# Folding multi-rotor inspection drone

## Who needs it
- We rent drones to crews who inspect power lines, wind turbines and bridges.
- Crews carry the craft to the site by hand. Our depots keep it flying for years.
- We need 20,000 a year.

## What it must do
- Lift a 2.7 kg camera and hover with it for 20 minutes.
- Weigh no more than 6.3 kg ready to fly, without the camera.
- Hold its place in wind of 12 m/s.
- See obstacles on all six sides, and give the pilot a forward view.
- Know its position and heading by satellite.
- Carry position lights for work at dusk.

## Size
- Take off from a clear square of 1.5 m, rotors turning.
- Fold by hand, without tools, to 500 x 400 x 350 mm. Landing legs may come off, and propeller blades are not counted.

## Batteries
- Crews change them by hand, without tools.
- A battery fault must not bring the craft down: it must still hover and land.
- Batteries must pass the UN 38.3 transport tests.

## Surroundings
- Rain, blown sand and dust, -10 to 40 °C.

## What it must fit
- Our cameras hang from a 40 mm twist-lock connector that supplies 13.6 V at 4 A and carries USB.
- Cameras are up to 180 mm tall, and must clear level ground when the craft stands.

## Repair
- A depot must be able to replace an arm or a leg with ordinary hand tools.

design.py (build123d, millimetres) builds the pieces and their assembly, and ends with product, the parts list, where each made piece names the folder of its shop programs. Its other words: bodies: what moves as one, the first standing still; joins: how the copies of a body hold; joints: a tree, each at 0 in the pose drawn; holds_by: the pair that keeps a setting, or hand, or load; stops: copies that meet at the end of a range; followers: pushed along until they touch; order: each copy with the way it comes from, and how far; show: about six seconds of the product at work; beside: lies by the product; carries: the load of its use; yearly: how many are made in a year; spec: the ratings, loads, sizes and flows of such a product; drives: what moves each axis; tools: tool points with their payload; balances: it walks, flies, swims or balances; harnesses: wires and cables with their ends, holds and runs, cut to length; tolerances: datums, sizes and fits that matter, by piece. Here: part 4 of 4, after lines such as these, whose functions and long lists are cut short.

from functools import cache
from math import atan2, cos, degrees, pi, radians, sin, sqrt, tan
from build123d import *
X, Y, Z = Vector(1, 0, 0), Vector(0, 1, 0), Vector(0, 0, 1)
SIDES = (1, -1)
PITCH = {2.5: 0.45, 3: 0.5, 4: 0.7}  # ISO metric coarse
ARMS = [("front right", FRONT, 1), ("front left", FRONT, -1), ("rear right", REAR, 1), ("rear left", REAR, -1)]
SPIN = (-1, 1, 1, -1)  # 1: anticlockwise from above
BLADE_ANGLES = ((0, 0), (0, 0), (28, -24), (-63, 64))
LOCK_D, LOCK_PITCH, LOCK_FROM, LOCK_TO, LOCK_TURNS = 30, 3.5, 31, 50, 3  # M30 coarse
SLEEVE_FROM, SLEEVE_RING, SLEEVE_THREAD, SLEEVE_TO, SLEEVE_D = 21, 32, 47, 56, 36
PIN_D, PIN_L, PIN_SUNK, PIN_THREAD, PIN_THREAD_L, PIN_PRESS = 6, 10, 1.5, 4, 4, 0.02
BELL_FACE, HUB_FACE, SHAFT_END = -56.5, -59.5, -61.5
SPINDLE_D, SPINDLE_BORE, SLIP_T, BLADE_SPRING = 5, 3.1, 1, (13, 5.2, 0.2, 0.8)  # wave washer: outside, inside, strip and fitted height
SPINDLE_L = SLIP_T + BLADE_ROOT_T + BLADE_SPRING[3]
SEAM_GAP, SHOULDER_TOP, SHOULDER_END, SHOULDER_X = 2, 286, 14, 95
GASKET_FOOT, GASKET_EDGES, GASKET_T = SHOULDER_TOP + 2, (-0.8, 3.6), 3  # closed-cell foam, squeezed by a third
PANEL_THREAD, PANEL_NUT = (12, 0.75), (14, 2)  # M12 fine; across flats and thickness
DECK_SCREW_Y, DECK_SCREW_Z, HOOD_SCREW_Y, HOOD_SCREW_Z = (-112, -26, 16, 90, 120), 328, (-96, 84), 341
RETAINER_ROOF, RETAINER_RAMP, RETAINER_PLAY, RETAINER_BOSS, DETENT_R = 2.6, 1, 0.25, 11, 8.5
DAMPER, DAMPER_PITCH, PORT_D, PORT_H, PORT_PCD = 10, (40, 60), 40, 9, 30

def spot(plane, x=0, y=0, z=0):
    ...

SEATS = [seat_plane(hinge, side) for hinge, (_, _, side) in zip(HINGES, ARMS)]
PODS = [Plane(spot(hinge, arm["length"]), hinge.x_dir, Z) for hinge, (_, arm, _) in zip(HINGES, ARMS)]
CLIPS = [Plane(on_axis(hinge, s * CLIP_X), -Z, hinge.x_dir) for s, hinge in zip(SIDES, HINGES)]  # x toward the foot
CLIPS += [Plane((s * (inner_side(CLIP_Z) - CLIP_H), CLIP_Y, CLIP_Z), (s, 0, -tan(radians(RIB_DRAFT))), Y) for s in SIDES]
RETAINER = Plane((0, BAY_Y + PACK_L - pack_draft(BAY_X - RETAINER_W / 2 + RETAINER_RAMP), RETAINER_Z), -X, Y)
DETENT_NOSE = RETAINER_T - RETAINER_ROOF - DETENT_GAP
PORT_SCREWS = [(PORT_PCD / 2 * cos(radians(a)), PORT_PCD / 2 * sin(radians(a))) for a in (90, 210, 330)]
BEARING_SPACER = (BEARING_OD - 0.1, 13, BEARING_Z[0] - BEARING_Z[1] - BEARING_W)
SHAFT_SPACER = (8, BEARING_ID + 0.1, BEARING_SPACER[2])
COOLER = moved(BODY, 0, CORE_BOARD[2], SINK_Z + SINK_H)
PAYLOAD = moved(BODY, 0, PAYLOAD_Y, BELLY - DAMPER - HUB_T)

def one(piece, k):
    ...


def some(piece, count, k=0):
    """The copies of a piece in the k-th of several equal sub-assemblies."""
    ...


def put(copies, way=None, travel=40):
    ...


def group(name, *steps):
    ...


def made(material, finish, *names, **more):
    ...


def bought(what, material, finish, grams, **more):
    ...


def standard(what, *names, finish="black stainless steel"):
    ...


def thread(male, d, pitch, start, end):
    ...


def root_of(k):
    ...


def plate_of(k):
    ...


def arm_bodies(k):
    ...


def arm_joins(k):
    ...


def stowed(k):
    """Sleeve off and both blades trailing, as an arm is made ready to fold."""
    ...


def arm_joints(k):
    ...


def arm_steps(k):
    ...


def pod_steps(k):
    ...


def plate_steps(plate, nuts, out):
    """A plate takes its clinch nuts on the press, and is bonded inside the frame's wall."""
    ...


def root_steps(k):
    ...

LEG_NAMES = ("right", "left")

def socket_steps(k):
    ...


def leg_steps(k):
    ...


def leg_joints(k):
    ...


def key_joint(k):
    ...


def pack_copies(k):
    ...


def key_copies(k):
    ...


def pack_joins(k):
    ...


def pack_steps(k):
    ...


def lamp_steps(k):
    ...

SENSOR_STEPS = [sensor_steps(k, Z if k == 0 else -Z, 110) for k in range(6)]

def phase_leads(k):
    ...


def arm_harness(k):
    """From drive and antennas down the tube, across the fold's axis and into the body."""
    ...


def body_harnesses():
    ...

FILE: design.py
def close_length(outside, bore, length):
    """The tolerances of a ring whose length sets a stack."""
    r = (outside + bore) / 4
    return {"datums": [(r, 0, 0)], "features": [{"at": (r, 0, length), "place": 0.02}]}


GREY, DARK, BLACK = "#66707b", "#34373b", "#1e1f21"
CARBON = "#56626f gloss paint"
FOUR, TWO = range(4), range(2)
SPREAD = {f"{ARMS[k][0]} blade {i + 1}": -BLADE_ANGLES[k][i] for k in FOUR for i in TWO}

product = {
    "name": "Folding inspection quadcopter, 895 mm",
    "yearly": 20000,
    "pieces": {
        **made("PA6-GF30", f"{GREY} plastic", "Centre frame"),
        **made("PA6-GF30", f"{BLACK} plastic", "Deck", "Sensor bracket", "Retainer", "Leg collar"),
        **made("PA6-GF30", f"{DARK} plastic", "Skid tee", "Blade CCW", "Blade CW"),
        **made("PA6-GF30", "#434950 plastic", "Lock sleeve", threads=[thread(False, LOCK_D, LOCK_PITCH, Z * SLEEVE_RING, Z * SLEEVE_THREAD)]),
        **made("PC", f"{GREY} plastic", "Nose"),
        **made("PC", "#4d535a plastic", "Hood", "Antenna post"),
        **made("PC", "#44474b plastic", "Visor"),
        **made("PC", f"{DARK} plastic", "Antenna mast", "Radome", "Lamp cover"),
        **made("PC", "clear", "Lamp lens", "Pack button", "Light guide"),
        **made("PC", f"{BLACK} plastic", "Bay wall"),
        **made("PC-ABS V0", f"{BLACK} plastic", "Cell tray"),
        **made("PC-ABS V0", "#62666d plastic", "Pack shell", "Pack lid"),
        **made("aluminium A380", "#4d535a paint", *[root_of(k)[:-2] for k in FOUR], "Leg socket", "Clamp cap"),
        **made("aluminium A380", f"{DARK} paint", "Motor mount", "Motor base", "Motor bell"),
        **made("aluminium 7075-T6", "black anodised aluminium", "Knuckle", threads=[thread(True, LOCK_D, LOCK_PITCH, X * LOCK_FROM, X * LOCK_TO)]),
        **made("aluminium 6061-T6", "black anodised aluminium", "Leg plug", "Hub plate"),
        **made("aluminium 6061-T6", "aluminium", "Bearing spacer", "Shaft spacer"),
        **made("aluminium 5052-H32", "black anodised aluminium", "Front spar", "Backing plate", "Leg plate", "Payload plate"),
        **made("aluminium 6063-T6", "black anodised aluminium", "Heat sink"),
        **made("mild steel S235", f"{DARK} paint", "Rotor ring"),
        **made("stainless steel 420", "stainless steel", "Motor shaft"),
        **made("stainless steel 303", "stainless steel", "Blade spindle"),
        **made("rubber EPDM", "black rubber", "Cable plug", "Foot"),
        **made("foam", "black foam", "Nose gasket", "Sensor gasket", "Plug gasket", "Air filter", "Cell pad", "Edge pad", "Inertial damper"),
        **made("FR4", "black", "Drive board", "Power board", "Core board", "Flight board", "Satellite board", "Sensor board", "Lamp board", "Pack board"),
        "Front arm tube": bought("roll-wrapped carbon fibre tube 24 x 22 x 256, drilled", "carbon fibre", CARBON, 28),
        "Rear arm tube": bought("roll-wrapped carbon fibre tube 24 x 22 x 235, drilled", "carbon fibre", CARBON, 26),
        "Leg strut": bought("roll-wrapped carbon fibre tube 22 x 20 x 225", "carbon fibre", CARBON, 23),
        "Skid": bought("roll-wrapped carbon fibre tube 16 x 14 x 360", "carbon fibre", CARBON, 26),
        "Stator": bought("wound stator 60 x 9 with 24 coils, three-phase, 130 KV, 48 V 750 W", "steel and copper", "copper", 110),
        "Magnet ring": bought("rotor magnet ring 64.4 x 60.8 x 10, 28 poles, N45SH", "neodymium", "nickel", 23),
        "Bearing outer ring": {"bought": "BEARING 696"},
        "Bearing inner ring": {"bought": "BEARING 696"},
        "Shaft washer": bought("large washer M3, 3.2 x 9 x 0.8, ISO 7093", "stainless steel 304", "stainless steel", 0.35),
        "Hinge bush": bought("wrapped composite bush 6 x 8 x 6", "bronze and PTFE", "bronze", 1),  # sold oversize for an 8 H7 bore
        "Hinge shim": bought("friction washer 6.2 x 14 x 0.5, resin-bonded fibre", "friction lining", "black plastic", 0.1),
        "Hinge pin": bought("low-head shoulder screw 6 x 10, M4 x 4, with locking patch", "hardened stainless steel", "black stainless steel", 4.9, threads=[thread(True, PIN_THREAD, PITCH[PIN_THREAD], Z * 0, Z * -PIN_THREAD_L)]),
        "Hinge spring": bought("disc spring DIN 2093 A, 12.5 x 6.2 x 0.7, 660 N, free height 1", "stainless spring steel 301", "stainless steel", 0.51),  # a pair draws the tongue onto the lower friction washer: 1.5 N m
        "Hinge washer": bought("ptfe washer M6, 6.4 x 12 x 1.5", "PTFE", "black plastic", 0.26),
        "Sleeve ring": {"bought": "ORING 25x3"},
        "Blade bush": bought("sintered bronze bush 5 x 9 x 5", "sintered bronze", "bronze", 1.5),
        "Blade spring": bought("wave spring washer 5.2 x 13 x 0.2, free height 1.1, 80 N", "stainless spring steel 301", "stainless steel", 0.18),
        "Eye glass": bought("coated cover glass 12 x 0.7", "glass", "clear", 0.2),
        "Ranger glass": bought("infrared-pass cover glass 11 x 18 x 0.7", "glass", "clear", 0.35),
        "Cell thermistor": bought("film NTC thermistor 10 k, B 3435, 25 x 3.6 x 0.5, board mount", "polyimide", "orange plastic", 0.08),
        "Blade washer": bought("ptfe washer M5, 5.3 x 10 x 1", "PTFE", "white plastic", 0.12),
        "Sensor spacer": bought("nylon spacer 2.4 x 5 x 10", "PA6", "black plastic", 0.2),
        "Collar ring": {"bought": "ORING 22x1.5"},
        "Retainer insert": bought("knurled brass heat-set insert M4 x 8", "brass", "brass", 0.5, threads=[thread(False, 4, PITCH[4], Z * 0, Z * 8)]),
        **{name: bought("smooth ball plunger 6 x 15, stainless, stroke 1.5, 18 to 28 N", "stainless steel 303", "stainless steel", grams) for name, grams in (("Detent body", 1.5), ("Detent ball", 0.5))},
        "Retainer screw": bought("shoulder screw 5 x 6, M4, stainless, with locking patch", "stainless steel 304", "stainless steel", 3.5, threads=[thread(True, 4, PITCH[4], Z * 0, Z * -8)]),
        **standard("ISO2338 2x4", "Tube pin"),
        **standard("CLINCH M3", "Root nut", "Leg nut", finish="stainless steel"),
        **standard("ISO2338 4x32", "Leg key", finish="stainless steel"),
        **standard("ISO7380 M3x6 with locking patch", "Shaft screw", "Damper screw"),
        **standard("ISO7380 M3x8 with locking patch", "Port screw", "Root screw"),
        **standard("ISO7380 M3x10 with locking patch", "Spar screw"),
        **standard("ISO7380 M3x12 with locking patch", "Leg screw"),
        **standard("ISO7380 M3x14 with locking patch", "Motor screw"),
        **standard("ISO7380 M3x16 with locking patch", "Blade screw", "Fan screw"),
        **standard("ISO7380 M2.5x5 with locking patch", "Drive screw", "Post screw"),
        **standard("ISO4762 M3x14 with locking patch", "Clamp screw"),
        **standard("ISO4762 M3x16 with locking patch", "Hub screw"),
        **standard("ISO10511 M3", "Blade nut"),
        **standard("TAPPING 2.2x6.5", "Sensor screw", "Lamp screw"),
        **standard("TAPPING 2.2x9.5", "Bracket screw"),
        **standard("TAPPING 2.2x16", "Spacer screw"),
        **standard("TAPPING 2.9x8", "Board screw"),
        **standard("TAPPING 2.9x9.5", "Deck screw", "Hood screw", "Nose screw", "Power screw", "Sink screw"),
        **standard("TAPPING 2.9x25", "Visor screw"),

        "Cell": bought("lithium polymer pouch cell 706878, 3.85 V, 5935 mAh, with tabs", "lithium polymer", "aluminium", 98),
        "Blade socket": bought("blade battery socket, 6 way, 60 V 50 A, contacts floating 0.3, board mount", "PA6 and gilt copper", "black plastic", 8),
        **{name: bought("right-angle tactile switch 6 x 6, 12 V 50 mA, board mount", "PA6 and steel", "black plastic", grams) for name, grams in (("Gauge switch", 0.35), ("Gauge plunger", 0.05))},
        "Blade plug": bought("blade battery plug, 6 way, 60 V 50 A, board mount", "PA6 and gilt copper", "black plastic", 8),
        "Vision camera": bought("global-shutter camera module 12 x 12, 3.3 V 0.2 W, board mount", "glass and plastic", "black gloss plastic", 1.5),
        "Infrared ranger": bought("infrared time-of-flight sensor module, 8 m, 3.3 V 0.3 W, board mount", "glass and plastic", "black gloss plastic", 1.6),
        "Pilot camera": bought("FPV camera module 14 x 14, 5 V 0.6 W", "glass and plastic", "black gloss plastic", 4),
        "Vision processor": bought("vision processor chip BGA-400, 21 x 21, 0.9 V 4 W", "silicon and epoxy", "black plastic", 2.5),
        "Inertial module": bought("dual inertial sensor module in a weighted case, 5 V 0.5 W", "aluminium", "aluminium", 22),
        "Satellite antenna": bought("dual-band GNSS helix antenna 32 x 28 on a 52 ground plane, with U.FL socket", "FR4 and copper", "copper", 14),
        "Link antenna": bought("2.4 and 5.8 GHz dipole antenna strip 8 x 52, with bare foot and coax lead", "FR4", "green plastic", 0.6),
        "Power button": bought("sealed push button 12 mm, momentary, 24 V 0.1 A, with leads", "PA6", "black plastic", 2.5, threads=[thread(True, *PANEL_THREAD, Z * 0, Z * -8)]),
        "Expansion port": bought("sealed USB-C panel socket 12 mm, with leads", "PA6", "black plastic", 3, threads=[thread(True, *PANEL_THREAD, Z * 0, Z * -8)]),
        "Panel nut": bought("panel nut M12 x 0.75, 14 across flats, 2 thick", "brass", "nickel", 1, threads=[thread(False, *PANEL_THREAD, Z * 0, Z * PANEL_NUT[1])]),
        "Camera port": bought("twist-lock gimbal connector 40 mm, 13.6 V 4 A and USB, with leads", "aluminium", "black anodised aluminium", 24, threads=[thread(False, 3, 0.5, (x, y, 0), (x, y, -7)) for x, y in PORT_SCREWS]),
        "Damper": bought("rubber buffer mount 10 x 10 M3, two tapped holes", "rubber and steel", "black rubber", 2, threads=[thread(False, 3, 0.5, Z * 0, Z * 4.5), thread(False, 3, 0.5, Z * DAMPER, Z * (DAMPER - 4.5))]),
        "Chip pad": bought("thermal pad 20 x 20 x 1, 6 W/mK", "silicone", "#4f9fd0 rubber", 1.2),
        "Drive pad": bought("thermal pad 10 x 34 x 2, 6 W/mK", "silicone", "#4f9fd0 rubber", 1.6),
        "Cable clip": bought("self-adhesive cable clip for 6 mm", "PA6", "black plastic", 0.3),
        "Belly grommet": bought("rubber grommet 4 x 9 x 2.5", "rubber", "black rubber", 0.5),
        "Bay grommet": bought("split rubber grommet 5 x 8 x 1.5", "rubber", "black rubber", 0.3),
        "Fan frame": bought("axial fan with brushless motor, 40 x 40 x 10, 5 V 0.6 W, 11 m3/h", "pbt, glass-filled", "black plastic", 9.9),
        "Fan rotor": bought("axial fan with brushless motor, 40 x 40 x 10, 5 V 0.6 W, 11 m3/h", "pbt, glass-filled", "dark grey plastic", 6.8),
    },
    "bodies": {
        "airframe": ["Centre frame-1"],
        **{name: copies for k in FOUR for name, copies in arm_bodies(k).items()},
        **{f"{LEG_NAMES[k]} leg": [*[one(p, k) for p in ("Leg strut", "Leg plug", "Collar ring", "Skid tee", "Skid")], *some("Foot", 2, k)] for k in TWO},
        **{f"{LEG_NAMES[k]} collar": [one("Leg collar", k)] for k in TWO},
        **{f"{LEG_NAMES[k]} pack": pack_copies(k) for k in TWO},
        **{f"pack key {k + 1}": key_copies(k) for k in FOUR},
        "retainer": ["Retainer-1"],
        "detent": ["Detent ball-1"],
        "fan": ["Fan rotor-1"],
    },
    "joins": [
        *[join for k in FOUR for join in arm_joins(k) + pack_joins(k)],
        *[[one("Leg key", k), one("Leg socket", k), "press"] for k in TWO],
        *[[one(a, k), one(b, k), "glue"] for k in TWO for a, b in (("Leg plug", "Leg strut"), ("Leg strut", "Skid tee"), ("Skid", "Skid tee"))],
        *[[c, one("Skid", k), "glue"] for k in TWO for c in some("Foot", 2, k)],
        *[[c, one("Sensor board", k), "solder"] for k in range(6) for c in (*some("Vision camera", 2, k), one("Infrared ranger", k))],
        *[[c, shell, "glue"] for k, shell in enumerate(("Centre frame-1", "Hood-1")) for c in some("Lamp lens", 2, k)],
        *[[c, "Power board-1", "solder"] for c in some("Blade plug", 2)],
        ["Vision processor-1", "Core board-1", "solder"], ["Chip pad-1", "Heat sink-1", "glue"],  # the thermal pads only cling by their tack
        ["Inertial damper-1", "Flight board-1", "glue"], ["Inertial module-1", "Inertial damper-1", "glue"],
        ["Pilot camera-1", "Visor-1", "glue"], ["Nose gasket-1", "Visor-1", "glue"],
        *[[c, shell, "glue"] for c, shell in zip(some("Air filter", 3), ("Visor-1", "Hood-1", "Hood-1"))],
        ["Retainer insert-1", "Deck-1", "press"],  # melted in on its knurl
        ["Detent body-1", "Deck-1", "glue"],
        *[[c, one("Leg plate", k), "press"] for k in TWO for c in some("Leg nut", 4, k)],
        *[[c, "Centre frame-1", "glue"] for c in ("Bay wall-1", *some("Backing plate", 2), *some("Leg plate", 2))], *[[c, "Bay wall-1", "glue"] for c in some("Plug gasket", 2)],
        *[[c, holder, "glue"] for k, holder in enumerate((*some("Sensor bracket", 5), "Visor-1")) for c in (*some("Eye glass", 2, k), one("Ranger glass", k))],
        *[[*pair, "glue"] for pair in zip(some("Sensor gasket", 5), some("Sensor bracket", 5))],
        *[[c, "Centre frame-1", "glue"] for c in some("Cable clip", len(CLIPS))],
    ],
    "joints": [
        *[joint for k in FOUR for joint in arm_joints(k)],
        *[joint for k in TWO for joint in leg_joints(k)],
        *[key_joint(k) for k in FOUR],
        {"name": "retainer", "type": "hinge", "on": "airframe", "moves": "retainer", "at": RETAINER.origin, "axis": Y, "range": [0, 90], "holds_by": ["Detent ball-1", "Retainer-1"]},
        {"name": "detent", "type": "slide", "on": "airframe", "moves": "detent", "at": spot(RETAINER, 0, DETENT_R, DETENT_NOSE), "axis": -Y, "range": [0, 1.3]},
        {"name": "fan", "type": "hinge", "on": "airframe", "moves": "fan", "at": COOLER.origin, "axis": Z},
    ],
    "stops": [
        *[{"joint": f"{ARMS[k][0]} fold", "at": end, "between": [one("Knuckle", k), root_of(k)]} for k in FOUR for end in (0, ARMS[k][1]["fold"])],
        *[{"joint": f"{LEG_NAMES[k]} collar", "at": end, "between": [one("Leg collar", k), one("Leg key", k)]} for k in TWO for end in (0, 90)],
        *[{"joint": "retainer", "at": end, "between": ["Retainer-1", "Detent body-1"]} for end in (0, 90)],
    ],
    "followers": [{"joint": "detent", "between": ["Detent ball-1", "Retainer-1"], "toward": -1}],
    "drives": [
        *[{"joint": f"{ARMS[k][0]} rotor", "by": [one("Motor base", k), one("Motor bell", k)], "rated": 0.85, "peak": 1.4, "speed": 4700 * 6} for k in FOUR],  # a laden hover takes 0.73 N m at 3400 rpm
        {"joint": "fan", "by": ["Fan frame-1", "Fan rotor-1"], "rated": 0.0005, "peak": 0.001, "speed": 6000 * 6},
    ],
    "harnesses": [*[phase_leads(k) for k in FOUR], *[arm_harness(k) for k in FOUR], *body_harnesses()],
    "tools": [{"on": "Camera port-1", "at": spot(PAYLOAD, z=-PORT_H), "payload_kg": 2.7}],
    "tolerances": {
        "Motor bell": {"features": [{"at": Z * BELL_FACE, "size": "H6"}]},
        "Bearing spacer": close_length(*BEARING_SPACER),  # the two spacers are equal within the bearings' end play
        "Shaft spacer": close_length(*SHAFT_SPACER),
        "Blade spindle": close_length(SPINDLE_D, SPINDLE_BORE, SPINDLE_L),  # sets the wave washer's squeeze
    },
    "balances": True,
    "beside": pack_copies(2) + pack_copies(3),
    "carries": [{"on": ["Camera port-1"], "newtons": 27}],
    "order": [
        *[step for groups, _ in SENSOR_STEPS for step in groups],
        group("payload mount", put("Payload plate-1"), put("Camera port-1", -Z), put(some("Port screw", 3), Z), put(some("Damper", 4), Z), put(some("Damper screw", 4), -Z)),
        group("power board", put("Power board-1"), put(some("Blade plug", 2), -Z)),
        group("bay wall", put("Bay wall-1"), put(some("Bay grommet", 2), Y), put(some("Plug gasket", 2), Y), put("@power board", -Y)),
        group("core board", put("Core board-1"), put("Vision processor-1", Z)),
        group("heat sink", put("Heat sink-1"), put("Chip pad-1", -Z)),
        group("deck", put("Deck-1"), put("Retainer insert-1", Y), put(["Detent body-1", "Detent ball-1"], Y)),
        group("spar", put("Front spar-1"), *[put(some("Root nut", 4, k), X * -SIDES[k]) for k in TWO]),
        group("visor", put("Visor-1"), put("Air filter-1", Y, 60), put("Pilot camera-1", Y), *SENSOR_STEPS[5][1]),
        group("hood", put("Hood-1"), put(["Power button-1", "Expansion port-1"], Z), put(some("Panel nut", 2), -Z, 110), put(some("Air filter", 3)[1:], -Z, 80),
              *lamp_steps(1), *[step for _, steps in SENSOR_STEPS[1:5] for step in steps]),
        put("Centre frame-1"), *SENSOR_STEPS[0][1], *lamp_steps(0),
        put(some("Cable clip", len(CLIPS)), Z, 100), put("@spar", Z, 110),
        *[step for k in (2, 3) for step in plate_steps(plate_of(k), some("Root nut", 4, k), SEATS[k].z_dir)],
        *[step for k in FOUR for step in root_steps(k)],
        *[step for k in TWO for step in socket_steps(k)],
        put("Belly grommet-1", -Z), put("@payload mount", -Z), put(some("Damper screw", 4, 1), Z, 110),
        put("@bay wall", Z, 110), put(some("Power screw", 4), Z, 110),
        *[step for k in FOUR for step in arm_steps(k)],
        put("@deck", Z), *[put(some("Deck screw", len(DECK_SCREW_Y), k), X * SIDES[k]) for k in TWO],
        put("@visor", -Y), {"put": some("Visor screw", 2), "path": [Y * 34, Z * 50]},
        put("@core board", Z, 100), put(["Flight board-1", "Satellite board-1"], Z), put(some("Board screw", 12), Z, 100),
        put("@heat sink", Z, 100), put(some("Sink screw", 2), Z, 100), put(["Fan frame-1", "Fan rotor-1"], Z, 80), put(some("Fan screw", 4), Z, 80),
        put("Inertial damper-1", Z), put("Inertial module-1", Z),
        put("Nose gasket-1", Z, 150), put("Nose-1", -Y, 60), put(some("Nose screw", 2), -Y),
        {"put": ["@hood"], "path": [Y * (GASKET_T - SEAM_GAP), Z * 100]}, *[put(some("Hood screw", 2, k), X * SIDES[k]) for k in TWO],
        *[step for k in TWO for step in leg_steps(k)],
        *[step for k in FOUR for step in pack_steps(k)],
        put("Retainer-1", Y), put("Retainer screw-1", Y),
        *[step for k in FOUR for step in pod_steps(k)],
    ],
    "show": [
        {"move": {joint: value for k in FOUR for joint, value in stowed(k).items()}, "seconds": 0.8},
        *[{"move": {f"{name} fold": arm["fold"] * folded for name, arm, _ in pair}, "seconds": 0.7} for pair, folded in ((ARMS[2:], 1), (ARMS[:2], 1), (ARMS[:2], 0), (ARMS[2:], 0))],
        {"move": {f"{name} lock": 0 for name, _, _ in ARMS}, "seconds": 0.4},
        {"light": True, "seconds": 0.2},
        {"move": {**SPREAD, **{f"{ARMS[k][0]} rotor": 360 * SPIN[k] for k in FOUR}, "fan": 720}, "seconds": 1},
        {"move": {**{f"{ARMS[k][0]} rotor": 2880 * SPIN[k] for k in FOUR}, "fan": 4320}, "seconds": 3, "steady": True},
    ],
    "spec": {
        "grams": 6300,  # ready to fly, without the swap pair
        "volts": 52.8,
        "loads": [{"on": one("Motor mount", k), "newtons": 45, "way": Z, "at": PODS[k].origin} for k in FOUR],  # peak thrust
    },
}
